Hi. Several police bomb squads want a tracked bomb disposal robot that goes up to a suspect package instead of a person, looks at it, picks it up and carries it off. I want to build 25 a year. It has to get down a train aisle and ride in the squads' vans, so when packed up keep it within 1.2 m long, 550 mm wide and 1 m high. Four people lift it in, so 110 kg at most with the battery.

It should lift 22 kg close in and 8 kg straight ahead at full stretch, and that stretch should be at least 1.7 m from where the arm turns. The gripper must take things up to 220 mm across. Under a table or in a footwell there's no room to sweep, so it also has to draw an object straight back by 250 mm without the arm rising or swinging. It climbs 35 degree stairs with the 22 kg on board and does 6 km/h on the flat. The operator has to see ahead, behind and into the grip, and needs one view from at least 700 mm up. It works in rain and dust (IP65), 3 hours on a charge, on 24 V like the vans. The squads clip their own kit to MIL-STD-1913 rails, so leave at least three free, and they need two separate firing lines. A stop button must kill motion and firing even if the software hangs, and the arm mustn't drop its load when the power goes.

On money: aim for about 60,000 euros a robot in parts and outside work, and no big tooling bills at this volume. The squads' workshops have a lathe, a mill and hand tools, and they want to change worn parts themselves.

The designer's answer:

**What the brief turns into**

- Stairs: 110 kg plus 22 kg on 35 degrees pulls 132 × 9.81 × sin 35° = 743 N along the slope.
- Full stretch: 8 kg far in front of the tracks loads shoulder and elbow, and tries to tip the robot.
- Endurance: a 25.2 V, 40 Ah pack holds 1,008 Wh, so 3 hours allow 336 W on average.

**Tracks that fit an aisle and still climb**

1. *Flippers inside the main tracks.* Stairs need a nose that can be raised, and the arm needs a prop ahead of the hull. Separate flipper tracks outside, even 45 mm wide each, would bring the 466 mm over the tracks to 556 mm, over the limit. So each front idler sits on a swinging arm and bends the nose of its own track. Lowered to the ground, the idlers move the front support 232 mm ahead of the first road wheels.

2. *One drive for both flippers.* A worm gearmotor turns a 25 mm cross shaft. Lifting half of 110 kg at the 218 mm arm asks 118 Nm; it gives 150.

3. *Staggered track motors.* Each motor and flat gearbox is 136 mm long and the hull is 180 mm wide inside. Two in line would need 272 mm, so they stand one behind the other and each reaches across. The sprocket shaft runs in two 6205 bearings. Track tension and peak pull, about 1.9 kN, put 1.9 × 74.5/37 = 3.8 kN on the outer one.

4. *Suspension.* Four rocking bogies with dampers carry twin acetal wheels. Two springs a side press the idler out with 2 × 35 × 16 = 1,120 N.

**An arm that draws straight back**

5. *A sliding forearm.* Shoulder and elbow together could also retract the hand in a line. With links of 480 and 629 mm, 250 mm of retraction from straight moves the elbow 345 mm off that line, which is the sweep the brief forbids. A box tube sliding 300 mm in the forearm moves nothing else. A self-locking Tr10x2 screw drives it.

6. *Folded over the hull.* The upper arm lies rearward and the forearm forward above it, so the arm adds nothing to the robot's length.

7. *Hollow joints.* Cables outside would snag on seats. A motor in line with its reducer would block the bore, so the motor stands beside it and drives a hollow strain wave unit by belt: 160 × 72/20 = 576:1. Turret and shoulder use the same set, which saves money and spares. Slip rings pass the cables through turret and wrist, clock springs through shoulder and elbow.

8. *Parallel jaws.* One screw moves a double rack between two pinions, and parallelogram links keep the pads parallel.

| Axis | Asks | Gives, rated / peak |
|---|---|---|
| Sprocket, each | 743/2 × 0.0764 = 28 Nm | 26 / 60 Nm |
| Flippers | 118 Nm | 150 / 240 Nm |
| Turret | friction and acceleration on the level | 178 / 484 Nm |
| Shoulder | load 8 × 9.81 × 1.77 = 139 Nm; with the arm about 310 (estimate) | 178 / 484 Nm |
| Elbow | load 107 Nm; with the arm about 190 (estimate) | 87 / 229 Nm |
| Slide | about 450 N of guide drag (estimate) | 650 / 800 N |
| Wrist | load 34 Nm; with the hand about 40 (estimate) | 40 / 110 Nm |
| Roll | 8 kg held 100 mm off axis, 8 Nm | 18 / 36 Nm |
| Jaws | 23 Nm on each 130 mm link gives 177 N a finger | 46 / 65 Nm |
| Mast fold | about 4 kg at 0.35 m, 14 Nm | 18 / 36 Nm |
| Pan, tilt | about 1 Nm | 2 / 5 Nm |

**Seeing, stopping and firing**

9. *A folding mast* carries the zoom camera at 805 mm. Other cameras look ahead, behind, along the forearm and between the jaws.

10. *Stop without software.* Two stop buttons in series hold a relay. When it drops, it opens the main contactor, the supply to the brakes and the firing unit.

11. *Nothing falls.* Spring-applied brakes hold 1.3 × 576 = 749 Nm at the shoulder, 346 at the elbow and 115 at the wrist, before losses. The slide and jaw screws lock themselves.

**Making 25 a year**

- Hull: two milled 22 mm sides welded to a folded 5052 belly; seats are bored in line afterwards. A casting would need patterns.
- Arm housings, bogies, deck and jaws: milled 6061-T6, with pockets that end in cutter-sized radii.
- Brackets, drive links and thin plates: cut by laser.
- Shafts, pinions and racks: 42CrMo4; gear teeth hardened in the jaws.
- Joint covers, except a flat plate at the shoulder: nylon powder printing, which needs no moulds.
- Wheels, and the slide's shoes and mouth bushes: acetal, replaceable on a squad's lathe or mill.
- Tracks: rubber pressed round a bought cord carcass, in a short mould that cures a few pitches at a time. One for the whole track would be a large tooling bill. Even the short mould is the main tooling cost; a track with windows, lugs and cleats cannot be cut from stock.
- Bought: motors, reducers, brakes, belts, bearings, seals, slip rings, battery, cameras, radio and firing unit.

**Assembly and service**

1. Weld and machine the hull; fit stubs, electronics tray and boards.
2. Fit flipper gearmotor and shaft, then track drives and sprockets.
3. Close the deck on its gasket; add handles and rear frame.
4. Fit flipper arms, roller beams and bogies with their inner wheels. With the flippers right down, screw the tension sleeves in, slide each track on from the side, add the outer wheels and badge plates, and screw the sleeves out. A worn track comes off the same way.
5. Bolt on the plinth with the turret drive, then lamps and battery.
6. Add upper arm, forearm and hand, then covers and mast.

Fuses, except the one inside the battery, change through two belly hatches. The arm's harness parts at plugs under the deck and the covers.

**Check against the brief**

- Packed size: met; 1.05 m long, 0.47 m wide with the head facing ahead, 0.89 m over the antennas. Folded, it goes down the aisle at that width.
- Mass 110 kg: missed. The budget is 98 kg, but the parts add up to about 112 kg before cables. Hull sides, plinth and arm housings need thinner walls, to be worked out for 2 kg plus the cables and the larger brakes named below.
- 22 kg close in: the arm is strong enough for short lifts, with the hand hanging down; the hold on smooth, wet loads is to be tested. The load asks 22 × 9.81 × 0.629 = 136 Nm of the elbow, about 185 with the arm. With the upper arm upright it tips about the lowered idlers with 22 × 9.81 × 0.34 = 73 Nm, against 116 for 8 kg at full stretch. A smooth object needs a friction of 0.6 at rated grip, or 22 × 9.81/(2 × 250) = 0.43 at the jaws' 65 Nm peak, 250 N a finger, which the screw then holds. Wet rubber may give less, so five grooves across each pad, 1.5 mm deep, lead the water out to the sides.
- 8 kg at full stretch: met for short lifts only, flippers down. Shoulder and elbow run above rated and below peak torque, about 15 s in 2 minutes; the knuckles hold no larger reducers. The squads must still say whether that is enough; if not, the knuckles must grow. The idlers carry 164/0.209 = 785 of 1,177 N, so it doesn't tip on the level (estimate).
- Reach 1.7 m: met. It is 1.77 m from the shoulder to the middle of the grip, straight ahead, where the camera tower stops the upper arm 31 degrees above level.
- Grip 220 mm: met, 252 mm.
- Straight draw 250 mm: met, 300 mm, with the forearm level, which the camera tower allows from 407 + 60 = 467 mm up, since the capped socket under the hand must pass over it. Missed in lower footwells, where the forearm slopes and lifts the object; a folding tower and lamp bar are to be worked out.
- Stairs: the drives manage short climbs, slightly above their rated torque; grip and balance with the load are to be tested.
- 6 km/h: met; 4.17 turns a second × 0.48 m = 2.0 m/s, or 7.2 km/h.
- Views, with one from 700 mm: met, the zoom camera at 805 mm.
- IP65 and 3 hours: to be tested.
- 24 V: met, with a 25.2 V pack; an outside 24 V supply can also move the arm when the pack is dead.
- Rails: met, four free.
- Two firing lines: provided; the firing unit's pulses of up to 3 A through the turret slip ring's 2 A ways are to be tested, and the ring's maker must rate the ways for them, or larger ones go in.
- Stop and load holding: provided in hardware, to be tested. The buttons sit on the robot; a radio stop in series with them, for the operator, isn't in the model yet and must be added.
- 60,000 euros and small tooling bills: not costed. The shared joint drive, the printed covers and the track's short mould serve them; the mould is still to be quoted.
- Repairs with plain machines: met for wheels, shoes, bushes and tracks; changing belts, seals and bearings is to be tried.

Weak spots: to the side the robot carries only 4 kg, with the slide in; a load-moment limiter in the computer, still to be tested, works from joint angles, the tilt that the computer's inertial sensor gives, and motor currents, whose last reading it keeps while a brake holds the arm; it stops turret and arm before the robot tips. The joint brakes act through the belts, so belts are changed at set intervals. A torn belt still drops the load, so larger brakes must sit on the reducers' input shafts; their fit is to be worked out, and may widen the knuckles. The flippers' 150 Nm is the most a worm head of this size gives; propping 8 kg at full stretch puts about 164 Nm on it, standing still and under its 240 Nm peak.

The model that follows has neither the thinner walls nor the larger joint brakes yet; both hold up its release, and so do the limiter's test, the radio stop and the low draw.

design.py (build123d, millimetres) builds the pieces and their assembly, and ends with product, the parts list, where each made piece names the folder of its shop programs. Its other words: bodies: what moves as one, the first standing still; joins: how the copies of a body hold; joints: a tree, each at 0 in the pose drawn; stops: copies that meet at the end of a range; loops: pins that close a linkage; couples: gears, screws, belts and cables; springs: their two ends; cables: drawn only; order: each copy with the way it comes from, and how far; show: about six seconds of the product at work; bends: pressed aside as the other moves; yearly: how many are made in a year; spec: the ratings, loads, sizes and flows of such a product; drives: what moves each axis; tools: tool points with their payload; tolerances: datums, sizes and fits that matter, by piece. Part 1 of 7:

FILE: design.py
"""Tracked bomb disposal robot, stowed. Its front is -y and its left is +x.

Pieces that stand along the robot are drawn in side view: X rearward, Y up, Z to the robot's left."""

import math
from contextlib import contextmanager
from dataclasses import dataclass, replace

from build123d import *


XY, YZ, ZX, XZ, FLIP = Location(), Plane.YZ.location, Plane.ZX.location, Plane.XZ.location, Rot(180, 0, 0)
BOTH = (1, -1)


def polar(radius, angle, about=(0, 0)):
    return about[0] + radius * math.cos(math.radians(angle)), about[1] + radius * math.sin(math.radians(angle))


def ring_of(circle, count, start=0, about=(0, 0)):
    return [polar(circle / 2, start + 360 * k / count, about) for k in range(count)]


def grid(xs, ys):
    return [(x, y) for x in xs for y in ys]


def pair(size, about=0):
    return about - size, about + size


def mirrored(half):
    """An outline from its half at +X, given upward."""
    return [*half, *((-p[0], *p[1:]) for p in reversed(half) if p[0])]


def knuckle(half, first, last, about=(0, 0)):
    """Corners of an octagonal knuckle; corner 0 lies just above +X."""
    return [polar(half / math.cos(math.pi / 8), 22.5 + 45 * k, about) for k in range(first, last + 1)]


def point(frame, *p):
    return tuple((frame * Pos(*p)).position)


def axis(frame, way=(0, 0, 1)):
    return tuple(round(v, 9) + 0.0 for v in (frame * Pos(*way)).position - frame.position)


def facing(at, way):
    return Plane(origin=at, z_dir=way).location


def side_view(x=0, y=0, z=0, turn=0):
    return Pos(x, y, z) * YZ * Rot(0, 0, turn)


@dataclass(frozen=True)
class Screws:
    """A pattern of like screws. Each place is the middle of the head's bearing face; grip is the thickness that it clamps."""
    standard: str
    d: float
    length: float
    grip: float
    places: tuple

    def moved(self, frame):
        return replace(self, places=tuple(frame * p for p in self.places))

    def seen_from(self, frame):
        return self.moved(frame.inverse())

    def handed(self, hand):
        turn = lambda v: (v[0], v[1], hand * v[2])
        return replace(self, places=tuple(facing(turn(tuple(p.position)), turn(axis(p))) for p in self.places))


def screws(standard, d, length, grip, points=((0, 0),), z=0, on=XY, down=False):
    return Screws(standard, d, length, grip, tuple(on * Pos(x, y, z) * (FLIP if down else XY) for x, y in points))


def radial(standard, d, length, grip, radius, z, angles):
    return Screws(standard, d, length, grip, tuple(facing((*polar(radius, a), z), (*polar(1, a), 0)) for a in angles))


# ---- Sizes: standard parts

CAP, BUTTON, SUNK, SET, TAPPING, SHOULDER = "ISO4762", "ISO7380", "ISO10642", "ISO4026", "TAPPING", "ISO7379"
PITCH = {3: 0.5, 4: 0.7, 5: 0.8, 6: 1, 8: 1.25, 10: 1.5, 12: 1.5, 16: 1.5}
CLEAR = {2.9: 3.4, 3: 3.4, 4: 4.5, 5: 5.5, 6: 6.6, 8: 9, 10: 11}
COUNTERBORE = {3: 6.5, 4: 7.8, 5: 9.5, 6: 11, 8: 14, 10: 17.5}
HEADS = {  # across, high, key
    CAP: {3: (5.5, 3, 2.5), 4: (7, 4, 3), 5: (8.5, 5, 4), 6: (10, 6, 5), 8: (13, 8, 6), 10: (16, 10, 8)},
    BUTTON: {3: (5.7, 1.65, 2), 4: (7.6, 2.2, 2.5), 5: (9.5, 2.75, 3), 6: (10.5, 3.3, 4), 8: (14, 4.4, 5), 10: (17.5, 5.5, 6)},
    SUNK: {3: (6.72, 1.86, 2), 4: (8.96, 2.48, 2.5), 5: (11.2, 3.1, 3), 6: (13.44, 3.72, 4)},
    SET: {3: (3, 0, 1.5), 4: (4, 0, 2), 5: (5, 0, 2.5)},
    TAPPING: {2.9: (5.5, 2.4, 2)},
    SHOULDER: {5: (10, 4.5, 3), 6: (13, 5.5, 4), 8: (16, 7, 5)}}
SHOULDER_D = {5: 6, 6: 8, 8: 10}
PINS = {"Flipper pin": (8, 36), "Screw pin": (3, 12), "Cheek dowel": (6, 16), "Arm dowel": (4, 12), "Tilt pin": (6, 24)}
JAW_PINS = {"Finger pin": (6, 20), "Jaw pin": (6, 32)}  # ISO 8734, hardened stainless
PINION_PIN = (3, 20)  # ISO 8734, hardened
BEARINGS = {"6201": (12, 32, 10, 18.4), "6205": (25, 52, 15, 33.6), "6005": (25, 47, 12, 32)}  # bore, outside, width, inner ring
ARM_CORDS = {"arm": (6, (2, -5)), "hand": (4, (-4, -0.5)), "signal": (4, (3, 3)), "firing": (3, (-2, 6))}  # the cables that run up the arm, and their places in turret and shoulder
TURRET_CORDS = {**ARM_CORDS, "sockets": (2, (7, -1))}
GROMMETS = {"Turret grommet": (19, 8, [*TURRET_CORDS.values()]), "Shoulder grommet": (19, 8, [*ARM_CORDS.values()]), "Post grommet": (9, 4.5, [(3, (2, 1)), (3, (-2, 1)), (3, (0, -2))]),
            "Large grommet": (13, 4.5, [(7.5, (0, 0))]), "Flange grommet": (13, 9, [(7.5, (0, 0))]), "Small grommet": (7, 3.5, [(3, (0, 0))]), "Wrist grommet": (18, 20, [(12.1, (0, 0))])}  # hole, length and cables
KEY_W, KEY_H, KEY_L, KEY_SUNK, KEYWAY_TOP = 8, 7, 32, 4, 15.8  # DIN 6885 on a 25 shaft
O_RING, O_RING_SEAT = (30, 2), (33.3, 2.7)  # bore and cord; the seat squeezes it by 17 percent
SLEEVE_RING, SLEEVE_RING_SEAT = (25, 1.5), (27.3, 2)  # the O-ring between the flipper shaft and its sleeve
CIRCLIP, CIRCLIP_GROOVE = (29.9, 1.2), (23.9, 1.3)  # DIN 471 on a 25 shaft: across and thick
JUNCTION_SIZE, JUNCTION_ROWS = (28, 18, 22), pair(4.5)  # a block with two rows of plugs, where the harness parts
JUNCTION_WAYS = {"arm": -10, "hand": -4.5, "signal": -0.3, "sockets": 3, "firing": 10.5, "left lamp": -4.5, "right lamp": -10, "camera": 10.5}
PRESS = 0.02  # interference of a bearing's outer ring in its N7 seat
LEAD_IN, PLATE, SHEET, THIN_SHEET, GASKET, GROOVE, STANDOFF = 0.5, 9.53, 3.04, 2.28, 3, 2.4, 10
SQUEEZE = (GASKET - GROOVE) / 2  # deck, lid and hatches seat on metal, and squeeze their gaskets by a fifth
RAIL_W, RAIL_SLOT, RAIL_PITCH, RAIL_SLOTS, RAIL_L = 21.2, 5.23, 10.01, 10, 112  # MIL-STD-1913
RAIL_BASE, RAIL_NECK, RAIL_H, RAIL_DOVETAIL, RAIL_EDGE = 4, 15.6, 13.5, 5.87, 2.53  # MIL-STD-1913: 9.32 at least from the top to the base
RAIL_WAIST = RAIL_H - RAIL_DOVETAIL

# ---- Sizes: running gear, as (y, z) in side view

TRACK_X, TRACK_W, TRACK_PITCH, BAND, CLEAT, CORD, LUG = 182, 102, 60, 9, 5, 3, 11
WHEEL_D, WHEEL_IN, WHEEL_OUT, WHEEL_HUB, CARRIER, AXLE_END = 80, 16, 44, 41, 13, 34
TRACK_WINDOW, PLY_T, CROSS_ROD, CROSS_ROD_AT = (13, 8.8), 1.2, 5, (4.5, 16.5)
BOGIES, BOGIE_SPAN, BOGIE_DROP = ((-118, 92), (244, 92)), 81, 38
BOGIE_ROCKS = ((-3, 10), (-10, 10))  # the first road wheel stops short of the flipper's hub
HORN, HORN_R, HORN_STOP = 48, 8, 14  # each bogie's horn swings between two lugs of the roller beam
BOSS, JOURNAL, STUB_D, BEAM_EYE = 26, 20, 28, 20.1
STUB_SUNK, STUB_FLANGE, STUB_FLANGE_T, STUB_WASHER = 5, 52, 7, (10.5, 20, 2)
ROLLERS, BEAM_STUBS, BADGE_POSTS = ((-196, 190), (330, 170)), ((-132, 182), (266, 168)), ((-40, 186), (76, 180))
DAMPER_LOW, DAMPER_RUN, DAMPER_RISE, DAMPER_EYE, DAMPER_STROKE = 32, 50, 60, 16, 12
DAMPER_L = math.hypot(DAMPER_RUN, DAMPER_RISE)
DAMPER_TOPS = [(y + way * DAMPER_RUN, z + DAMPER_LOW + DAMPER_RISE) for (y, z), way in zip(BOGIES, BOTH)]
BADGE_IN, BADGE_OUT = 37, 43
SPROCKET, SPROCKET_R, SPROCKET_TEETH, SPROCKET_HUB = (466, 110), 73.4, 8, 21
FLIPPER, FLIPPER_L, FLIPPER_UP = (-222, 116), 218, 13.5
IDLER = polar(FLIPPER_L, 180 - FLIPPER_UP, FLIPPER)
FLIPPER_SWING = (-14, 50)  # raised, the cleats pass 6 under the front grips
HUB_END, SPRING_L, CROSSHEAD, ROD_Z, FLIPPER_HUB_HALF = 45, 60, 131, 19, 33
ROD_D, ROD_SUNK, ROD_HEAD, SLEEVE_D, SLEEVE_END, ROD_BUSH, TENSION = 16, 28, 3, 22, 150, (16.05, 18, 15), (-8, 10)  # 240 Nm on one flipper alone bends its rods with 240 MPa
SLEEVE_PITCH, SLEEVE_FLATS, SLEEVE_HEAD, SLEEVE_TRAVEL = 1, 24, 8, 16  # M22 x 1: screwed into the carrier, the sleeves draw the idler back while the springs stay on their stops
ROD_END, FLIPPER_PINS = SLEEVE_END + TENSION[1], pair(15)
DAMPER_SUNK = 14  # the shoulders stand in bored seats, so that no thread is bent
SHAFT_D, FLIPPER_SHAFT_END = 25, TRACK_X + 28
SHAFT_SEAT, SHAFT_SLIP = SHAFT_D + 0.01, SHAFT_D - 0.02  # k5 under the bearings, g6 in the hubs
FLIPPER_KEY_L, FLIPPER_KEYS = 56, (XY, Rot(0, 0, 180))  # two keys, counted as one and a half: 56 MPa on their flanks at 150 Nm, 89 at 240
ROAD_WHEELS = [(y + d, z - BOGIE_DROP) for y, z in BOGIES for d in pair(BOGIE_SPAN)]
TRACK_RUN = [(*ROAD_WHEELS[0], WHEEL_D / 2), (*ROAD_WHEELS[3], WHEEL_D / 2), (*SPROCKET, SPROCKET_R), *((*p, WHEEL_D / 2) for p in (*ROLLERS[::-1], IDLER))]

# ---- Sizes: hull

HULL_IN, HULL_OUT, DECK_TOP, DECK_T, FLOOR = 90, 112, 228, 8, 70
HULL_TOP = DECK_TOP - DECK_T
BELLY_T, BELLY_R, WELD_STOCK = 4.76, 6, 1
BELLY = [(-236, HULL_TOP), (-270, HULL_TOP), (-290, 180), (-288, 102), (-245, FLOOR), (503, FLOOR), (530, 97), (530, HULL_TOP), (501, HULL_TOP)]
TOW_EYE = (-308, 226)
LID_Y, LID_HALF, LID_W, LID_TOP, BATTERY_HALF, BATTERY_TOP = 193, 153, 125, 248, 118, 239
BATTERY_W, BATTERY_FLANGE, BATTERY_UNDER, BATTERY_PLAY, FUNNEL = 76, 89, 96, 0.5, 4
LATCH_L, LATCH_SLIDE = 27.7, 5.5
LATCHES = [Pos(0, LID_Y) * Rot(0, 0, a) * Pos(x, -LID_HALF, DECK_TOP) for a in (0, 180) for x in pair(70)]
LID_HANDLES = [Pos(x, 222, LID_TOP) for x in pair(112)]
FRONT_GRIP, REAR_GRIP, GRIP_L, STOP_BUTTON = (-398, 293), (540, 300), 105, (478, 239)
TRACK_MOTORS, TRACK_MOTOR_L, TRACK_BRAKE_D = {1: (470, 166), -1: (385, 131)}, 96, 82  # staggered, so that each reaches across the hull
GEARBOX_T, GEARBOX_WHEEL, HOUSING_IN, HOUSING_OUT = 40, 62, 100, 159
WORM_BOX_T, WORM_BOX_RISE, WORM_BOX_END, WORM_WHEEL, FLIPPER_MOTOR_D = 60, 50, 40, 74, 50
WORM_BOX_DOWELS, WORM_DOWEL, WORM_DOWEL_SUNK = ((-10, 58), (29, -12)), (8, 30), 8  # about the flipper shaft; they take the case's torque, 3 kN each at 240 Nm
WORM_DOWEL_HOLE = WORM_DOWEL[0] - 0.03
TRAY_Z, TRAY_MOUNTS = FLOOR + BELLY_T + 10, grid(pair(78), (-166, 56))
TRAY_TOP = TRAY_Z + SHEET
CONTROLLER, CONTACTOR, COMPUTER = Pos(22, -116, TRAY_TOP), Pos(-63, -120, TRAY_TOP), Pos(-54, -36, TRAY_TOP)
FUSE_HOLDER, FIRING_UNIT = Pos(-9, -179, TRAY_TOP), Pos(42, -179, TRAY_TOP)
DOCK, DOCK_SIZE = Pos(-22, LID_Y - BATTERY_HALF + 11, TRAY_TOP), (76, 22, 70)  # the socket that the battery drops onto
POWER_BOARD, HULL_BOARDS = Pos(31, -38, TRAY_TOP), [Pos(x, 37, TRAY_TOP) * Rot(0, 0, 90) for x in pair(36)]
DRIVE_BOARD_SIZE, DRIVE_BOARD_HOLES = (66, 68), grid(pair(29), pair(30))
POWER_BOARD_SIZE, POWER_BOARD_HOLES = (106, 80), grid(pair(49), pair(36))
DRIVE_PLUGS = {"in": (-10.5, 27), "out": (10.5, 27), "motor": (-13.5, -27), "halls": (2, -30), "brake": (15, 2), "encoder": (15, 12)}
POWER_PLUGS = {"arm": (-35, -32), "bus": (-15.5, -32), "hand": (2, -32), "mast": (16.5, -32), "fold": (33, -35), "right lamp": (33, -26), "left lamp": (43, -26), "drives": (-30, 31), "battery": (-10, 31),
               "enable": (16, 35), "stop": (26, 35), "top stop": (36, 35), "firing": (34, 27), "coil": (-48.5, 17), "computer": (-49, 5), "sockets": (49, -4), "signal": (49, -16)}
FUSE_ROW, FUSE_WINDOW, FUSE_CAP = (-14, -16), (72, 28), (30, 10)  # all fuses hang through windows of the tray, over two hatches in the belly
HATCHES = [Pos(*p[:2], FLOOR) * FLIP for p in (point(FUSE_HOLDER, 0, 0), point(POWER_BOARD, *FUSE_ROW))]
HATCH_OPENING, HATCH_CORNER, HATCH_RIM, HATCH_T = (84, 52), 10, 19, 5
HULL_JUNCTIONS = [Pos(x, 60, HULL_TOP) * FLIP for x in pair(24)]  # for the arm and for the lamp bar; a hand reaches them through the battery's well
CHOPPER = side_view(HULL_IN, -225, 196) * FLIP  # the hull's side takes its heat
DECK_GLANDS = {"mast": (72, 398), "tube": (-62, 455), "stop": (0, 400), "switch": (0, 376)}
ARMING_KEY, HULL_VENT, INLET = Pos(36, 392, DECK_TOP), Pos(-62, 380, DECK_TOP), facing((-66, BELLY[-2][0], 190), (0, 1, 0))

STUB_SCREWS = screws(CAP, 10, 30, 9, [*BOGIES, *BEAM_STUBS], HULL_OUT - STUB_SUNK - 9, down=True)
GEARBOX_SCREWS = {1: screws(CAP, 6, 25, 15, [(432, 160), (506, 158), (460, 200), (492, 190)], HULL_IN + 15),
                  -1: screws(CAP, 6, 25, 15, [(355, 110), (355, 152), (408, 100), (410, 160)], HULL_IN + 15)}
WORM_BOX_SCREWS = screws(CAP, 6, 20, 12, [(FLIPPER[0] + y, FLIPPER[1] + z) for y, z in ((-26, 46), (26, 46), (28, -28))], -HULL_IN - 12, down=True)
TRACK_MOTOR_SCREWS = {hand: screws(CAP, 5, 16, 8, ring_of(88, 4, 45, centre), HULL_IN - GEARBOX_T - 8, down=True) for hand, centre in TRACK_MOTORS.items()}
HOUSING_SCREWS = screws(CAP, 6, 20, 8, ring_of(74, 4, 45), HULL_OUT + 8)
SPROCKET_SCREW = screws(BUTTON, 10, 20, 4, z=TRACK_X + SPROCKET_HUB - 3)
HANDLE_ARM_SCREWS = screws(BUTTON, 6, 20, PLATE, [(-268, 190), (-226, 186)], HULL_OUT + PLATE)
REAR_BRACKET_SCREWS = screws(BUTTON, 6, 20, PLATE, [(404, 188), (438, 188)], HULL_OUT + PLATE)
GRIP_SCREW = screws(BUTTON, 8, 25, PLATE, z=-PLATE, down=True)
DECK_SIDE_SCREWS = screws(SUNK, 5, 20, DECK_T, grid(pair(103), (-246, 55, 147, 239, 331, 421, 511)), DECK_TOP)
DECK_END_SCREWS = screws(BUTTON, 4, 16, DECK_T, [*grid(pair(74), [-251]), *grid(pair(45), [514])], DECK_TOP)
LATCH_SCREW = screws(CAP, 6, 20, 13, [(0, 9)], 13)
LATCH_NUTS, LATCH_NUT_D = [p * LATCH_SCREW.places[0] * Pos(0, 0, -LATCH_SCREW.grip) for p in LATCHES], 9  # closed below, so that no water passes the thread
BATTERY_SCREWS = screws(CAP, 4, 8, 3, grid(pair(BATTERY_FLANGE - 4.5), (LID_Y - 95, LID_Y, LID_Y + 95)), BATTERY_TOP - 3, down=True)
LID_HANDLE_SCREWS = screws(CAP, 6, 20, 10, grid([0], pair(60)), -10, down=True)
WHEEL_SCREW = screws(BUTTON, 6, 16, WHEEL_HUB - AXLE_END, z=WHEEL_HUB)
STUB_CAP_SCREW = screws(SUNK, 6, 16, 5.8, z=5.8)
BADGE_SCREWS = screws(SUNK, 5, 40, BADGE_OUT - CARRIER, BADGE_POSTS, BADGE_OUT)
DAMPER_PIN = screws(SHOULDER, 6, DAMPER_EYE + DAMPER_SUNK + 11, DAMPER_EYE + DAMPER_SUNK, z=BOSS + DAMPER_EYE)
GUIDE_RODS = [YZ * Pos(0, z) for z in pair(ROD_Z)]
PINCH_SCREW = screws(CAP, 6, 25, 15.2, [(CROSSHEAD + 9, 0)], 11, XZ)  # across the slit between the bores: it draws their 3 mm walls onto both sleeves' threads
HATCH_SCREWS = screws(SUNK, 4, 10, HATCH_T, grid((0, *pair(HATCH_OPENING[0] / 2 + 13)), pair(HATCH_OPENING[1] / 2 + 13)), HATCH_T)
JUNCTION_SCREWS = screws(CAP, 3, 6, 2, grid(pair(17.2), [0]), 2)
CHOPPER_SCREWS = screws(CAP, 3, 8, 3, grid(pair(34), [0]), 3)
TRAY_SCREWS = screws(BUTTON, 4, 8, SHEET, TRAY_MOUNTS, TRAY_TOP)
CONTROLLER_SCREWS = screws(CAP, 3, 6, 3, grid(pair(56), pair(30)), 3)
CONTACTOR_SCREWS = screws(CAP, 3, 6, 3, grid([0], pair(25)), 3)
DOCK_SCREWS = screws(CAP, 3, 6, 3, grid(pair(42), pair(6)), 3)
COMPUTER_SCREWS = screws(CAP, 3, 6, 3, grid([0], pair(32)), 3)
MODULE_SCREWS = screws(CAP, 3, 6, 3, grid([0], pair(22)), 3)

# ---- Sizes: the strain wave joints; Z rises from the output face, and the motor lies towards +X


@dataclass(frozen=True)
class BeltStage:
    """Hollow input shaft, HTD 3M belt, brake and encoder."""
    name: str
    shaft: float
    bore: float
    teeth: tuple
    motor_shaft: float
    z: float
    width: float
    brake: tuple
    encoder_post: float

    def radius(self, k):
        return round(self.teeth[k] * 3 / (2 * math.pi) - 0.38, 2)

    @property
    def top(self):
        return self.z + self.width + 3


@dataclass(frozen=True)
class JointDrive:
    """A hollow strain wave unit and the motor beside it."""
    size: int
    flange: float
    pilot: float
    output: float
    seat: float
    length: float
    case_screws: Screws
    output_screws: Screws
    stage: BeltStage
    belt: int
    motor_d: float
    motor_holes: float
    watts: int

    @property
    def centres(self):
        """The distance at which the belt is taut; the slots in the motor's flange let it slide MOTOR_SLIDE each way."""
        large, small = (teeth * 3 / (2 * math.pi) for teeth in self.stage.teeth)
        runs = self.belt - math.pi * (large + small)
        return round((runs + math.sqrt(runs ** 2 - 8 * (large - small) ** 2)) / 4, 1)

    @property
    def dowel(self):
        return 6 if self.size == 32 else 5

    @property
    def dowels(self):
        """Three dowels between the output screws carry the torque."""
        return [tuple((Rot(0, 0, 30) * p).position)[:2] for p in self.output_screws.places[::2]]

    @property
    def ledge(self):
        return self.stage.z - 4

    @property
    def motor_screws(self):
        return screws(BUTTON, 3, 10, 3, grid([self.centres - self.motor_holes], pair(self.motor_holes)), self.ledge + 3)

    @property
    def brake_screws(self):
        grip = self.stage.top + 4 - self.ledge
        return screws(BUTTON, 3, 25, grip, grid([self.centres + self.motor_holes], pair(self.motor_holes)), self.ledge + grip)

    @property
    def encoder_screws(self):
        return screws(CAP, 3, 8, 3, [polar(self.stage.encoder_post, a) for a in pair(15, 180)], self.length + 3)


WAVE_RATIO, DOWEL_L, MOTOR_SLIDE = 160, 16, 1
OUTPUT_PLAY, DOWEL_PLAY = 0.06, 0.03  # an output flange's seat only guides it, and its three dowels locate it
HEAVY = BeltStage("Heavy", 30, 22, (72, 20), 8, 64, 9, (46, 14), 44)
LIGHT = BeltStage("Light", 27, 21, (54, 15), 5, 46, 9, (32, 9), 31)
BASE_DRIVE = JointDrive(32, 138, 113, 80, 20, 57, screws(CAP, 6, 25, 14, ring_of(125, 8), 34), screws(CAP, 8, 16, 5, ring_of(58, 6), -5, down=True), HEAVY, 354, 56, 24, 200)
ELBOW_DRIVE = JointDrive(25, 107, 86, 64, 15, 40, screws(CAP, 5, 20, 11, ring_of(96, 8, 12), 26), screws(CAP, 6, 16, 6, ring_of(46, 6, 30), -6, down=True), replace(LIGHT, brake=(42, 11)), 267, 45, 20, 150)
WRIST_DRIVE = JointDrive(20, 93, 72, 52, 15, 40, screws(CAP, 5, 20, 11, ring_of(82, 6, 30), 26), screws(CAP, 5, 16, 6, ring_of(38, 6, 30), -6, down=True), LIGHT, 246, 38, 17, 60)

# ---- Sizes: turret and arm

TURRET_Y, TURRET_FACE, TURRET_TOP, TURRET_D, PLINTH_TOP = -120, 252, 262, 168, 261
PLINTH = mirrored([(38, -252), (91, -199), (91, -21), (48, 22)])
GUTTER, GUTTER_FLOOR, SKIRT, SCUPPERS = (136, TURRET_D + 6), 244, 3, (-156, -126)  # the plate's skirt drips into a gutter that lies 5 under the reducer's seal and is open to both sides
TURRET_RING, TURRET_RING_IN = (36, 26), 50  # the slip ring's head under the cable tube, and its length within
TURRET_DRIVE = Pos(0, TURRET_Y, TURRET_FACE) * Rot(0, 0, 90) * FLIP
SHOULDER_AT, ELBOW_AT, WRIST_AT = (-140, 350), (326, 466), (-303, 466)
SHOULDER_HALF, ELBOW_HALF, WRIST_HALF = 74, 59, 53
ARM_W, SEAM, PILOT, CHEEK_IN, CHEEK_OUT, COVER_H, COVER_WALL = 53, 1, 2, 57, 75, 18, 2.5
UPPER_ARM, FOREARM, WRIST = side_view(0, *SHOULDER_AT), side_view(0, *ELBOW_AT), side_view(0, *WRIST_AT)
ELBOW = (ELBOW_AT[0] - SHOULDER_AT[0], ELBOW_AT[1] - SHOULDER_AT[1])
CHEEK_FOOT = TURRET_TOP - SHOULDER_AT[1]
CHEEK = [(-22, CHEEK_FOOT), (88, CHEEK_FOOT), (98, -60), (98, -32), (22, 52), (-30, 52), (-58, 22), (-58, -40)]
CHEEK_KNOB = (66, -36)
SHOULDER_DRIVE, ELBOW_SET, WRIST_SET = Pos(0, 0, -CHEEK_IN - PILOT) * Rot(0, 0, 3), Pos(0, 0, -PILOT) * Rot(0, 0, 168), Pos(0, 0, -PILOT) * Rot(0, 0, 14)
UPPER_ARM_UNDER = [*knuckle(SHOULDER_HALF, 2, 7), (350, -31), (362, -45), (470, -45), (508, -4)]
UPPER_ARM_LEFT = [*UPPER_ARM_UNDER, (508, 10), (470, 50), (360, 50), (352, 43), (170, 43), (99, SHOULDER_HALF)]
UPPER_ARM_RIGHT = [*UPPER_ARM_UNDER, *knuckle(ELBOW_HALF, -1, 3, ELBOW), (ELBOW[0] - ELBOW_HALF, 43), (64, 43), *knuckle(SHOULDER_HALF, 1, 1)]
LINK_COVER = [(359, -45), (470, -45), (508, -4), (508, 10), (470, 50), (359, 50)]
RISER_COVER = [(407, -45), (470, -45), (508, -4), *knuckle(ELBOW_HALF, -1, 3, ELBOW)]
CHEEK_COVER = [(-4, CHEEK_FOOT + 1), (46, CHEEK_FOOT + 1), (46, 20), (20, 46), (-20, 46), (-46, 20), (-46, -30)]
KNUCKLE_FLOOR, LINK_HOLE = -10, (470, -10)
ARM_BOARDS = [Pos(420, -3.5, 7) * Rot(0, 0, 90), Pos(462, 35, KNUCKLE_FLOOR) * FLIP * Rot(0, 0, 90)]
SHOULDER_CONNECTOR, CONNECTOR_SIZE = Pos(19, -47, -CHEEK_OUT) * Rot(0, 180, 0), (26, 28, 12)
ELBOW_JUNCTION, HAND_JUNCTION = Pos(439, -12, KNUCKLE_FLOOR) * FLIP, Pos(-33.5, 0, KNUCKLE_FLOOR) * FLIP * Rot(0, 0, 90)
ELBOW_FRONT, FOREARM_END, FOREARM_HALF, FOREARM_LID, CHANNEL_HALF, CHANNEL_FLOOR = -114, -530, 39, 48, 32, 5
ELBOW_RIM = [(ELBOW_FRONT, -ELBOW_HALF), *knuckle(ELBOW_HALF, -2, 1), (ELBOW_FRONT, ELBOW_HALF)]
WRIST_END, HAND_W, ROLL_X = 95, 62, -34
WRIST_RIM = [(WRIST_END, WRIST_HALF), *knuckle(WRIST_HALF, 2, 5), (WRIST_END, -WRIST_HALF)]
SLIDE = Pos(0, 0, (CHANNEL_FLOOR + FOREARM_LID) / 2) * YZ  # the slide's pieces: X up, Z along the forearm
TUBE_STOCK, TUBE_WALL, TUBE_SKIM, TUBE_FROM, TUBE_TO, STROKE = (57.15, 38.1), 3.175, 0.5, -529, -120, 300  # its four faces are milled true
TUBE_W, TUBE_H = (size - 2 * TUBE_SKIM for size in TUBE_STOCK)
TUBE_GRIP = 2.8  # the wall and a little play; tongue and slider are faced to suit the tube's bore
BULKHEAD, BULKHEAD_T, BULKHEAD_FOOT, SCREW_OFF, SCREW_TIP, TONGUE, SLIDE_TEETH = -150, 14, 18.5, 12, -474, 58, 24
SLIDER_FROM, SLIDER_TO, SHOE_L, SHOE_PEG, GUIDE_PLAY = -190, BULKHEAD - 2, 20, 10, 0.12  # play on each face; fully out, mouth bush and shoes span 110
THRUST_T, THRUST_WEB, END_PLAY = 5.75, 4, 0.1  # a needle thrust bearing on each side of the bulkhead's web; 800 N are a twentieth of its static rating
SCREW_SHOULDER = BULKHEAD + (BULKHEAD_T - THRUST_WEB) / 2 - THRUST_T
SLIDE_GEARS = SCREW_SHOULDER + 2 * THRUST_T + THRUST_WEB + END_PLAY
GUARD_T, GUARD_WALL = 11, 2
WIPER_T, MOUTH, FOREARM_VENT = 2, FOREARM_END - 4, Pos(-124, -6, SEAM) * FLIP
TONGUE_BORE, WRIST_DRIVER = (-14, SLIDE.position.Z - 1.5), Pos(66, -35, 8)
SCREW_THREAD, SCREW_END = SLIDE_GEARS + 11.5, BULKHEAD + BULKHEAD_T + 20
WRIST_U = WRIST_AT[0] - ELBOW_AT[0]
RAILS_AT = (-428, -220)
SIDE_RAILS = [Pos(u, 2, ARM_W) for u in RAILS_AT]
TOP_RAILS = [Pos(u, FOREARM_HALF, SLIDE.position.Z) * Rot(-90, 0, 0) for u in RAILS_AT]
LOW_RAIL = Pos(247, 10, ARM_W)
WRIST_SOCKETS = [Rot(0, 0, 135) * Pos(WRIST_HALF, 0, w) * YZ for w in (27, -29)]
ELBOW_SOCKETS = [Rot(0, 0, 45) * Pos(ELBOW_HALF, 0, w) * YZ for w in (27, -27)]
PLINTH_SOCKETS = [Pos(hand * 68, -222, 247) * Rot(0, 0, hand * 45 - 90) * YZ for hand in BOTH]
ELBOW_POSTS = [facing((ELBOW_FRONT + 1, v, 8), (-1, 0, 0)) for v in (12, -8)]
WRIST_POSTS = [Pos(WRIST_END, v, 12.5) * YZ for v in pair(10)]
ELBOW_PLATE, WRIST_PLATE = (Pos(u, v, (SEAM + ARM_W) / 2) * Rot(-90, 0, 0) for u, v in ((-74, ELBOW_HALF), (31, WRIST_HALF)))
PLINTH_PLUG = side_view(PLINTH[1][0], -96, 242)

PLINTH_SIDE_SCREWS = screws(BUTTON, 6, 25, 4 + DECK_T, grid(pair(102), (-178, -110, -42)), DECK_TOP + 4)
PLINTH_END_SCREWS = screws(BUTTON, 5, 10, 4, grid(pair(28), (-258, 28)), DECK_TOP + 4)
CHEEK_SCREWS = screws(CAP, 8, 20, 4, grid(pair((CHEEK_IN + CHEEK_OUT) / 2), pair(30, TURRET_Y)), TURRET_TOP - 4, down=True)
CHEEK_DOWELS = grid(pair((CHEEK_IN + CHEEK_OUT) / 2), pair(16.5, TURRET_Y))
UPPER_ARM_DOWELS, DOWEL_FLOAT = [polar(74.6, 157.5), (328, 24)], 1  # the second stands in a slot of the left half, and only clocks it
ARM_BOSS = 245
TRUNNION_SCREWS = screws(SUNK, 5, 16, 6, ring_of(46, 4, 45), CHEEK_OUT)
CHEEK_BLANKS = screws(BUTTON, 4, 8, 0, [(84, -68), (72, -79)], CHEEK_OUT)
KNUCKLE_PLATE_SCREWS = screws(SUNK, 3, 6, THIN_SHEET, grid(pair(22), pair(14)), THIN_SHEET)
UPPER_ARM_SCREWS = screws(CAP, 4, 55, 48, [*(polar(74.6, a) for a in (112.5, 202.5, 292.5)), *grid((172, ARM_BOSS, 328), (-22, 34))], 48)
SHOULDER_COVER_SCREWS = screws(SUNK, 3, 8, SHEET, [(-52, 32), (-14, 62), (14, 62), (84, 54)], ARM_W + SHEET)
cover_screws = lambda points: screws(CAP, 3, 12, 6, points, 6)
lug_screws = lambda points: screws(CAP, 3, 20, 15, points, 15)
LINK_COVER_SCREWS, LINK_LUG_SCREWS = cover_screws([(466, 43), (468, -38)]), lug_screws([(365, -38), (365, 43)])
RISER_COVER_SCREWS = cover_screws([(413, -39), (502, -2), (519, 138), (444, 169), (413, 80)])
CHEEK_COVER_SCREWS = cover_screws([(40, -52), (18, 40), (-40, -28)])
ELBOW_COVER_SCREWS, ELBOW_LUG_SCREWS = cover_screws([polar(58.6, a) for a in (-67.5, -22.5, 22.5, 67.5)]), lug_screws(grid([ELBOW_FRONT + 6], pair(ELBOW_HALF - 6)))
WRIST_COVER_SCREWS = cover_screws([*grid([WRIST_END - 5], pair(WRIST_HALF - 5)), *(polar(52, a) for a in (112.5, 157.5, 202.5, 247.5))])
LID_SCREWS = screws(CAP, 3, 8, 2.5, grid((-514, -420, -326, -232, -138), pair(FOREARM_HALF - 3.5)), FOREARM_LID + 2.5)
RAIL_SCREWS = screws(SUNK, 4, 8, RAIL_BASE, grid(pair(40), pair(15.5)), RAIL_BASE)
BUSH_SCREWS = radial(SET, 5, 10, 0, FOREARM_HALF, FOREARM_END + 12, (0, 180))
TONGUE_SCREWS = screws(SUNK, 4, 8, TUBE_GRIP, grid((-6, 16), (-497, -484)), TUBE_H / 2, Rot(-90, 0, 0) * Rot(0, 0, 180))
SLIDER_SCREWS = Screws(SUNK, 4, 10, TUBE_GRIP, tuple(facing((SCREW_OFF, h * TUBE_H / 2, SLIDER_FROM + 9), (0, h, 0)) for h in BOTH))
NUT_SCREW = screws(SET, 4, 10, 0, [(SLIDER_TO - 7, SCREW_OFF)], 18, ZX)  # keeps the lead nut from unscrewing
BULKHEAD_SCREWS = screws(SUNK, 4, 10, CHANNEL_FLOOR - SEAM, grid([BULKHEAD + BULKHEAD_T / 2], pair(13)), SEAM, down=True)
SLIDE_MOTOR_SCREWS = screws(CAP, 3, 12, 8, grid([-SCREW_OFF], pair(8)), BULKHEAD + 8)
SLIDE_STOP = screws(SET, 5, 10, 0, [(TUBE_TO - SHOE_L - STROKE - 2.5, SLIDE.position.Z)], FOREARM_HALF, XZ)
GUARD_SCREWS = screws(CAP, 3, 16, GUARD_T, grid(pair(6), [-16]), BULKHEAD + BULKHEAD_T + GUARD_T)
CONNECTOR_SCREWS = screws(CAP, 3, 8, 3, grid([CONNECTOR_SIZE[0] / 2 + 4], pair(7)), 3)
WIPER_SCREWS = screws(SUNK, 3, 10, FOREARM_END - MOUTH, grid(pair(FOREARM_HALF - 3.5), pair(12)), MOUTH, down=True)
WRIST_DRIVER_SCREWS = screws(CAP, 3, 6, 3, grid(pair(16), [0]), 3)
GEAR_SCREW = radial(SET, 3, 4, 0, 6.5, 9.5, [90])
ACTUATOR_SCREWS = screws(CAP, 4, 12, 5, grid(pair(24), pair(19)), 5)
ACTUATOR_D, ACTUATOR_GEAR, ACTUATOR_L, ACTUATOR_FACE, SLIP_RING_L = 50, 36, 88, 11, 28
ACTUATOR_OUTPUT_SCREWS = screws(CAP, 4, 12, 4, ring_of(28, 4, 45), 4)
WRIST_RING = 20  # where a slip ring sits in the wrist's cable tube
ROLL = Pos(WRIST_END, 0, ROLL_X) * YZ

# ---- Sizes: gripper; X runs from the roll flange to the fingertips

GRIPPER = WRIST * Pos(WRIST_END + ACTUATOR_FACE, 0, ROLL_X)
JAW_PIVOT, GUIDE_OFF, JAW_LINK, JAW_ANGLE, JAW_SHUT, JAW_OPEN = (118, 27), (-20, 13), 130, 9, 0, 76
GUIDE_PIVOT = (JAW_PIVOT[0] + GUIDE_OFF[0], JAW_PIVOT[1] + GUIDE_OFF[1])
PALM_FOOT, PALM_HALF, PALM_SLOT, PALM_WALL, PALM_END, GUIDE_HALF, LINK_T = 9, 17, 10.2, 86, 168, 22.4, 3.42
JAW_MODULE, JAW_TEETH, PINION_HALF, PINION_PINS, BACKLASH = 1.5, 20, 6.5, 14, 0.1  # at 65 Nm the teeth bear 350 MPa at the root and 1130 on the flank
JAW_PITCH, PINION_R, JAW_MIDDLE = math.pi * JAW_MODULE, JAW_MODULE * JAW_TEETH / 2, (JAW_SHUT + JAW_OPEN) / 2
RACK_LINE, RACK_HALF, RACK_GAPS, JAW_NUT_L = JAW_PIVOT[1] - PINION_R, 12.3, 5, 16
JAW_MOTOR_D, JAW_SHAFT, SCREW_PIN, NOSE, PALM_BARREL = 32, 8, PALM_WALL + 10.5, 147, 20
JAW_PIN_HOLE = 5.98  # reamed under size, so that every pin is tight
JAW_SEAL = (JAW_SHAFT, 12, 3)  # a lip seal in the palm's wall, shut in by the gearmotor's face
NOSE_PIN, PALM_DOWELS = NOSE + 12, [(22, 9), (-22, -9)]
PINION_PHASE = (270 - JAW_MIDDLE) % (360 / JAW_TEETH)
PINION_HOLES = ring_of(PINION_PINS, 2, -PINION_PHASE)
RACK_AT = JAW_PIVOT[0] + math.radians(JAW_ANGLE - JAW_MIDDLE) * PINION_R
PAD_T, PAD_L, PAD_FROM, FINGER_L, TOE_IN, VEE = 3, 26, 48, 128, 0.3, 8  # the tips close first, and a vee between the pads seats a pipe
PADS = [(PAD_FROM, TOE_IN), (FINGER_L - 2 - PAD_L, 0)]
PAD_FACE = -polar(JAW_LINK, JAW_SHUT, JAW_PIVOT)[1]
PALM_SCREWS = screws(CAP, 6, 16, 8, grid(pair(30), [0]), PALM_FOOT + 8, YZ)
JAW_MOTOR_SCREWS = screws(CAP, 3, 10, 6, grid(pair(13), [0]), PALM_WALL + 6, YZ)
NOSE_SCREWS = screws(BUTTON, 3, 12, PALM_HALF - PALM_SLOT, grid([NOSE + 5], pair(7.5)), PALM_HALF)
GUIDE_PIN = screws(SHOULDER, 5, 54.5, 45, z=GUIDE_HALF + 0.1)

# ---- Sizes: driving lamps and cameras

BAR_FRONT, BAR_BACK, BAR_UNDER, BAR_TOP, POST_HOLE = -284, -256, 298, 310, (0, -242.5)
LAMPS = [Pos(x, -305, BAR_TOP) for x in pair(154)]
LAMP_HALF, LAMP_DEPTH, LAMP_CAP, LAMP_H, LAMP_FINS = 28, 36, 8, 86, 11
LAMP_FRONT = Pos(0, 0, LAMP_CAP + LAMP_H / 2) * XZ
TOWER_TOP, TOWER_HALF, TOWER_LEAN = (-343, 407), 36, 19
TOWER_FACE = Pos(0, *TOWER_TOP) * Rot(90 + TOWER_LEAN, 0, 0)
TOWER_EYE = TOWER_FACE * Pos(0, -48, 5)
CLAMP_SEAT = 10
AIM = FOREARM * Pos(RAILS_AT[1], FOREARM_HALF + RAIL_H - CLAMP_SEAT, SLIDE.position.Z)  # the aiming camera's pieces are drawn from CLAMP_SEAT under the middle of its rail's top
AIM_CABLE = (-123, 14)  # where its lead is potted into the forearm
AIM_LOW, AIM_HIGH, AIM_HALF, AIM_EYE = (-62, 30), (128, 119), 14, Pos(2, 82) * Rot(0, -90, 0)
REAR_EYE = Pos(0, 46, 62) * Rot(-110, 0, 0)

POST_SCREWS = screws(CAP, 5, 25, 14, grid(pair(20), [-243]), PLINTH_TOP - 14, down=True)
BAR_SCREWS = screws(BUTTON, 5, 20, BAR_TOP - BAR_UNDER, grid(pair(12), [-266]), BAR_TOP)
TOWER_SCREWS = screws(CAP, 5, 35, BAR_BACK - BAR_FRONT, grid([304], pair(27)), BAR_BACK, ZX)
LAMP_TOP_SCREWS = screws(CAP, 4, 12, 4, grid(pair(18), [30]), LAMP_CAP + LAMP_H + 4)
LAMP_FOOT_SCREWS = screws(CAP, 4, 30, BAR_TOP - BAR_UNDER + LAMP_CAP, grid(pair(18), [30]), BAR_UNDER - BAR_TOP, down=True)
LAMP_FRAME_SCREWS = screws(BUTTON, 3, 10, 5, grid(pair(24), (-34, 0, 34)), 5)
BEZEL_SCREWS = screws(BUTTON, 3, 10, 5, ring_of(46, 4, 0), 5)
HOOD_SCREWS = screws(CAP, 3, 10, 4, ring_of(35, 2, 90), 4)
WINDOW_SCREWS = screws(BUTTON, 3, 8, SHEET, grid(pair(20), pair(9)), SHEET)
REAR_WINDOW_SCREWS = replace(WINDOW_SCREWS, standard=TAPPING, d=2.9, length=9.5)
REAR_CAMERA_SCREWS = radial(BUTTON, 4, 10, 5, 35.2, 0, pair(50, 90)).moved(YZ)
AIM_SCREWS = screws(BUTTON, 8, 20, 8, [AIM_LOW, AIM_HIGH], AIM_HALF + 8)
AIM_LOW_SCREW, AIM_KNOB_SCREW = replace(AIM_SCREWS, places=AIM_SCREWS.places[:1]), screws(BUTTON, 8, 25, 13, [AIM_HIGH], AIM_HALF + 13)
AIM_CASE_BLANKS = screws(BUTTON, 3, 6, 0, grid((10, 30), [98]), 23)
CLAMP_SCREW = screws(SET, 5, 10, 0, [(0, 1.5 * RAIL_PITCH)], CLAMP_SEAT + 7, ZX)
LEVER_SCREW = screws(BUTTON, 4, 8, 0, [(8, 15)], 23)

# ---- Sizes: mast and head; the head's pieces are drawn in front view, Z forward

MAST_X, MAST_HINGE, CROSS_TUBE_D, CROSS_TUBE_WALL = 168, (455, 288), 60.33, 4.76
MAST_DRIVE = side_view(HULL_OUT + PLATE, *MAST_HINGE)
TOP_STOP = Pos(-86, MAST_HINGE[0], MAST_HINGE[1] + CROSS_TUBE_D / 2)  # a second stop, for the palm, clear of tracks and mast
FOOT_FACE = HULL_OUT + PLATE + ACTUATOR_FACE
FOOT_HALF, FOOT_L, BLOCK_H, BUFFER_H, BUFFERS, SOCKET_H, COLLAR_H = 30, 56, 20, 22, grid(pair(21), pair(21)), 32, 70
MAST_D, MAST_WALL, HEAD_Z = 44.45, 4.76, 532
BLOCK_Z = MAST_HINGE[1] + FOOT_HALF
SOCKET_Z = BLOCK_Z + BLOCK_H + BUFFER_H
MAST_FROM, MAST_TO = SOCKET_Z + SOCKET_H + 6, HEAD_Z - 8
MAST = Pos(MAST_X, MAST_HINGE[0], 0)
HEAD = MAST * Pos(0, 0, HEAD_Z) * XZ
HEAD_HALF, HEAD_FRONT, HEAD_BACK, HEAD_SHOULDER, HEAD_TOP, YOKE_IN, HEAD_FLOOR = 50, 45, -39, 142, 196, 34, 8
HEAD_EAR, HEAD_WAIST = 4, [(HEAD_HALF, 112, 20), (HEAD_HALF - 3, 132, 12), (HEAD_HALF, 139, 4)]
SPEAKER_Y, WIDE_EYE, ANTENNAS = 88, Pos(0, 168, HEAD_FRONT), [facing((x, 188, HEAD_BACK - 13), (0, 1, 0)) for x in pair(41)]
PAN_DRIVE = Pos(0, HEAD_FLOOR, 0) * Rot(90, 0, 0)
TILT_AT, TILT_DOWN, HOOD_FRONT, HOOD_BACK, HOOD_HALF = (462, 805), 10, 120, -42, 33
YOKE = side_view(MAST_X, *TILT_AT)
ZOOM = Pos(MAST_X, *TILT_AT) * Rot(90 + TILT_DOWN, 0, 0)
TILT_DRIVE = Pos(HOOD_HALF - HEAD_FLOOR, 0, 0) * Rot(0, 90, 0)
YOKE_CABLE, YOKE_GROOVE, YOKE_STRIP = (174, MAST_HINGE[0] - TILT_AT[0]), 4.6, (-92, -15)
SPOTS = grid(pair(46), [13])
WING_TIP = 67
WING = lambda tip: [(tip - 9, -3), (tip, 10), (tip - 4, 26)]
ZOOM_FACE = mirrored([(22, -35), (34, -22), (36, -6), *WING(WING_TIP), (26, 35)])
ROOF = Pos(0, HEAD_TOP, (HEAD_FRONT + HEAD_BACK) / 2) * Rot(-90, 0, 0)

BLOCK_SCREWS = screws(CAP, 6, 20, 10, grid([0], pair(9.5)), 10)
BUFFER_LOW_SCREWS = screws(CAP, 6, 16, 10, BUFFERS, BLOCK_H - 10, down=True)
BUFFER_TOP_SCREWS = screws(CAP, 6, 16, 10, BUFFERS, 10)
MAST_LOW_SCREWS = radial(BUTTON, 4, 8, 3.8, 26, SOCKET_Z + COLLAR_H - 16, (0, 180))
MAST_TOP_SCREWS = radial(BUTTON, 4, 8, 3.8, 26, MAST_TO - 11, (0, 180))
MAST_GLAND = facing((0, MAST_D / 2, SOCKET_Z + COLLAR_H + 12), (0, 1, 0))
SERVO_SCREWS = screws(CAP, 3, 10, 4.5, ring_of(41, 4, 45), 4.5)
SERVO_FACE = HEAD_FLOOR + 2
SERVO_OUTPUT_SCREWS = screws(CAP, 3, 12, 6, ring_of(22, 4, 45), SERVO_FACE + 6)
HEAD_BACK_SCREWS = screws(BUTTON, 3, 12, 6, grid(pair(45), (6, 70, 124)), HEAD_BACK - 6, down=True)
HEAD_TOP_SCREWS = screws(CAP, 3, 30, 24, grid(pair(YOKE_IN - 4.5), [HEAD_TOP - 15]), HEAD_BACK - 24, down=True)
SPEAKER_SCREWS = screws(CAP, 3, 12, 6, ring_of(74, 4, 45, (0, SPEAKER_Y)), HEAD_FRONT - 6, down=True)
RADIO_SCREWS = screws(CAP, 3, 6, 3, grid(pair(33), [95]), HEAD_BACK + 3)
YOKE_SCREWS = screws(CAP, 4, 20, 12, [(-42, -122), (-42, -88), (18, -122)], YOKE_IN + 12)
WINDOW_RING = ring_of(57, 6)
ZOOM_SCREWS = screws(BUTTON, 3, 12, 8, WINDOW_RING[1:3] + WINDOW_RING[4:], HOOD_FRONT + 8)
ZOOM_BLANKS = screws(BUTTON, 3, 6, 0, WINDOW_RING[::3], HOOD_FRONT + 8)
FACE_SCREWS = screws(TAPPING, 2.9, 16, 8, [*grid(pair(WING_TIP - 5.5), [11]), *grid(pair(19), [-31])], HOOD_FRONT + 8)
ROOF_SCREWS = screws(BUTTON, 3, 6, THIN_SHEET, grid(pair(YOKE_IN - 5), pair(33)), THIN_SHEET)

# ---- Sketches and features


def outline(points, r=0, inner=0):
    """A polygon with outside corners of radius r and inside ones of radius inner; a third number gives a corner its own."""
    corners = [Vector(p[0], p[1]) for p in points]
    hand = math.copysign(1, sum(a.cross(b).Z for a, b in zip(corners, corners[1:] + corners[:1])))
    bends = []
    for k, here in enumerate(corners):
        back, on = (corners[k - 1] - here).normalized(), (corners[(k + 1) % len(corners)] - here).normalized()
        radius = points[k][2] if len(points[k]) > 2 else r if on.cross(back).Z * hand > 0 else inner
        half = math.radians(back.get_angle(on)) / 2
        if radius and half < 1.56:
            reach = radius / math.tan(half)
            bends.append([here + back * reach, here + (back + on).normalized() * (radius / math.sin(half) - radius), here + on * reach])
        else:
            bends.append([here])
    return closed(bends)


def closed(bends):
    """The face within a row of points and three-point arcs, joined by straight lines."""
    with BuildSketch(mode=Mode.PRIVATE) as sketch:
        with BuildLine():
            for bend, following in zip(bends, bends[1:] + bends[:1]):
                if len(bend) == 3:
                    ThreePointArc(*bend)
                if (Vector(bend[-1]) - Vector(following[0])).length > 1e-6:
                    Line(bend[-1], following[0])
        make_face()
    return sketch.sketch


def tangents(wheels):
    """For wheels (x, y, r) listed anticlockwise: the angles at which a belt meets and leaves each."""
    leave = [math.degrees(math.atan2(b[1] - a[1], b[0] - a[0]) - math.acos((a[2] - b[2]) / math.dist(a[:2], b[:2]))) for a, b in zip(wheels, wheels[1:] + wheels[:1])]
    return [(leave[k - 1], leave[k - 1] + (leave[k] - leave[k - 1]) % 360) for k in range(len(wheels))]


def wrapped(wheels, more=0):
    return closed([[polar(r + more, t, (x, y)) for t in (a, (a + b) / 2, b)] for (x, y, r), (a, b) in zip(wheels, tangents(wheels))])


def disc(d, *centres):
    with BuildSketch(mode=Mode.PRIVATE) as sketch:
        with Locations(*(centres or [(0, 0)])):
            Circle(d / 2)
    return sketch.sketch


def oblong(xs, ys, r=0):
    return outline([(xs[0], ys[0]), (xs[1], ys[0]), (xs[1], ys[1]), (xs[0], ys[1])], r)


def slot(a, b, width):
    return wrapped([(*a, width / 2), (*b, width / 2)])


def inset(points, by):
    """An anticlockwise polygon with each side moved in; by is one size, or one for each side."""
    by = by if isinstance(by, (list, tuple)) else [by] * len(points)
    lines = []
    for a, b, step in zip(points, points[1:] + points[:1], by):
        nx, ny = (a[1] - b[1]) / math.dist(a, b), (b[0] - a[0]) / math.dist(a, b)
        lines.append((nx, ny, nx * a[0] + ny * a[1] + step))
    return [((c * e - b * f) / (a * e - b * d), (a * f - c * d) / (a * e - b * d)) for (a, b, c), (d, e, f) in zip(lines[-1:] + lines, lines)]


def gear(module, teeth):
    """Involute teeth of 20 degrees, one on +X."""
    pitch, pressure = module * teeth / 2, math.radians(20)
    base, root, tip = pitch * math.cos(pressure), pitch - 1.25 * module, pitch + module
    involute = lambda a: math.tan(a) - a
    half = lambda r: math.degrees(math.pi / 2 / teeth - BACKLASH / 2 / pitch + involute(pressure) - involute(math.acos(min(base / r, 1))))
    flank = (base, pitch, tip)
    bends = []
    for a in (360 * k / teeth for k in range(teeth)):
        bends += [[polar(root, a - half(base))], [polar(r, a - half(r)) for r in flank], [polar(r, a + half(r)) for r in flank[::-1]], [polar(root, a + half(base))]]
    return closed(bends)


def pad(sketch, z0, z1, on=XY, mode=Mode.ADD):
    extrude(sketch.moved(on * Pos(0, 0, min(z0, z1))), abs(z1 - z0), dir=axis(on), mode=mode)


def pocket(sketch, z0, z1, on=XY):
    pad(sketch, z0, z1, on, Mode.SUBTRACT)


def pattern(sketch, z0, z1, places, mode=Mode.SUBTRACT):
    one = extrude(sketch.moved(Pos(0, 0, z0)), z1 - z0, dir=(0, 0, 1), mode=Mode.PRIVATE)
    add([one.moved(p) for p in places], mode=mode)


def turned(profile, places=(XY,), mode=Mode.ADD):
    """Revolves (diameter, z) points about the Z of each place; a third number chamfers that corner."""
    corners, points = [Vector(p[0] / 2, p[1]) for p in profile], []
    for k, here in enumerate(corners):
        beside = (corners[k - 1], corners[(k + 1) % len(corners)])
        points += [here + (p - here).normalized() * profile[k][2] for p in beside] if len(profile[k]) > 2 else [here]
    one = revolve(closed([[p] for p in points]).moved(XZ), Axis.Z, mode=Mode.PRIVATE)
    add([one.moved(p) for p in places], mode=mode)


def bored(profile, places=(XY,)):
    turned([(0, profile[0][1]), *profile, (0, profile[-1][1])], places, Mode.SUBTRACT)


def seat(d, mouth, floor, places=(XY,)):
    """A bore with a lead-in at its mouth."""
    bored([(d + 2 * LEAD_IN, mouth), (d, mouth + math.copysign(LEAD_IN, floor - mouth)), (d, floor)], places)


def clearance(s, sunk=0):
    """The holes that the screws pass, with countersinks, or counterbores so deep."""
    hole, head = CLEAR[s.d], HEADS[s.standard][s.d][0]
    if s.standard == SUNK:
        mouth = [(head, 0), (hole, (hole - head) / 2)]
    else:
        mouth = [(COUNTERBORE[s.d], sunk), (COUNTERBORE[s.d], 0), (hole, 0)] if sunk else [(hole, 0)]
    bored([*mouth, (hole, -s.grip - 0.5)], s.places)


def thread_hole(d, top, end, places, through=False):
    core = [] if through else [(d - PITCH[d], end), (d - PITCH[d], end - 1.6 * PITCH[d])]
    bored([(d, top), (d, end), *core], places)


def tapped(s, through=0):
    """The holes that the screws go into: blind, or through a wall so thick."""
    if s.standard == TAPPING:
        bored([(2.2, -s.grip), (2.2, -s.length - 1.5)], s.places)
    else:
        thread_hole(s.d, 0.01 - s.grip, -s.grip - through if through else -s.length - 1.6 * PITCH[s.d], s.places, through)


def bevel(builder, z, size, way=Axis.Z):
    """Chamfers the outline of the faces at that height."""
    faces = builder.faces().filter_by(way).filter_by_position(way, z - 0.01, z + 0.01)
    chamfer([e for f in faces for e in f.outer_wire().edges()], size)


def at(points):
    return [Pos(*p) for p in points]


def keyway(z0, z1, on=XY):
    pocket(oblong((0, KEYWAY_TOP), pair(KEY_W / 2)), z0, z1, on)


def key_seat(z, length=KEY_L, on=XY):
    pocket(slot(*grid([0], pair((length - KEY_W) / 2, z)), KEY_W), SHAFT_D / 2 - KEY_SUNK, SHAFT_D, on * YZ)


def flat(d, z0, z1, on=XY):
    """The flat of a shaft, towards +X."""
    pocket(oblong((d / 2 - 0.5, d / 2 + 0.01), pair(d / 2)), z0, z1, on)


def drive_room(drive, on, top, blind=False):
    """Seat, motor bay and tapped holes for a joint drive, in a housing that is open at top."""
    reach = drive.motor_holes + 4.5
    pocket(disc(drive.flange + 1), drive.seat, top, on)
    seat(drive.pilot, drive.seat, -1, [on])
    pocket(oblong((drive.flange / 3, drive.centres + reach + MOTOR_SLIDE / 2), pair(reach), 4.2), drive.ledge, top, on)
    pocket(disc(drive.motor_d + 2 * MOTOR_SLIDE, (drive.centres, 0)), drive.seat - 9, top, on)
    tapped(drive.case_screws.moved(on), 0 if blind else drive.seat)
    for s in (drive.motor_screws, drive.brake_screws):
        tapped(s.moved(on))


def output_seat(drive, on):
    """Pilot, screw holes and cable hole for a reducer's output flange."""
    seat(drive.output + OUTPUT_PLAY, PILOT, 0, [on])
    clearance(drive.output_screws.moved(on), 12)
    pocket(disc(drive.stage.bore + 3), -18, 0, on)
    pocket(disc(drive.dowel + DOWEL_PLAY, *drive.dowels), -18, 0, on)


def standoff_holes(holes, on, through=0):
    tapped(screws(CAP, 3, 5, 0, holes, on=on), through)


def camera_room(on):
    bored([(28.5, 0), (28.5, -2), (24.5, -2), (24.5, -30)], [on])


def servo_port(on):
    """The hole for a servo's output, with the seat of its O-ring, which the servo's face shuts."""
    pocket(disc(31), -1, HEAD_FLOOR, on)
    pocket(disc(O_RING_SEAT[0]), -1, O_RING_SEAT[1], on)
    clearance(SERVO_SCREWS.moved(on), 4)
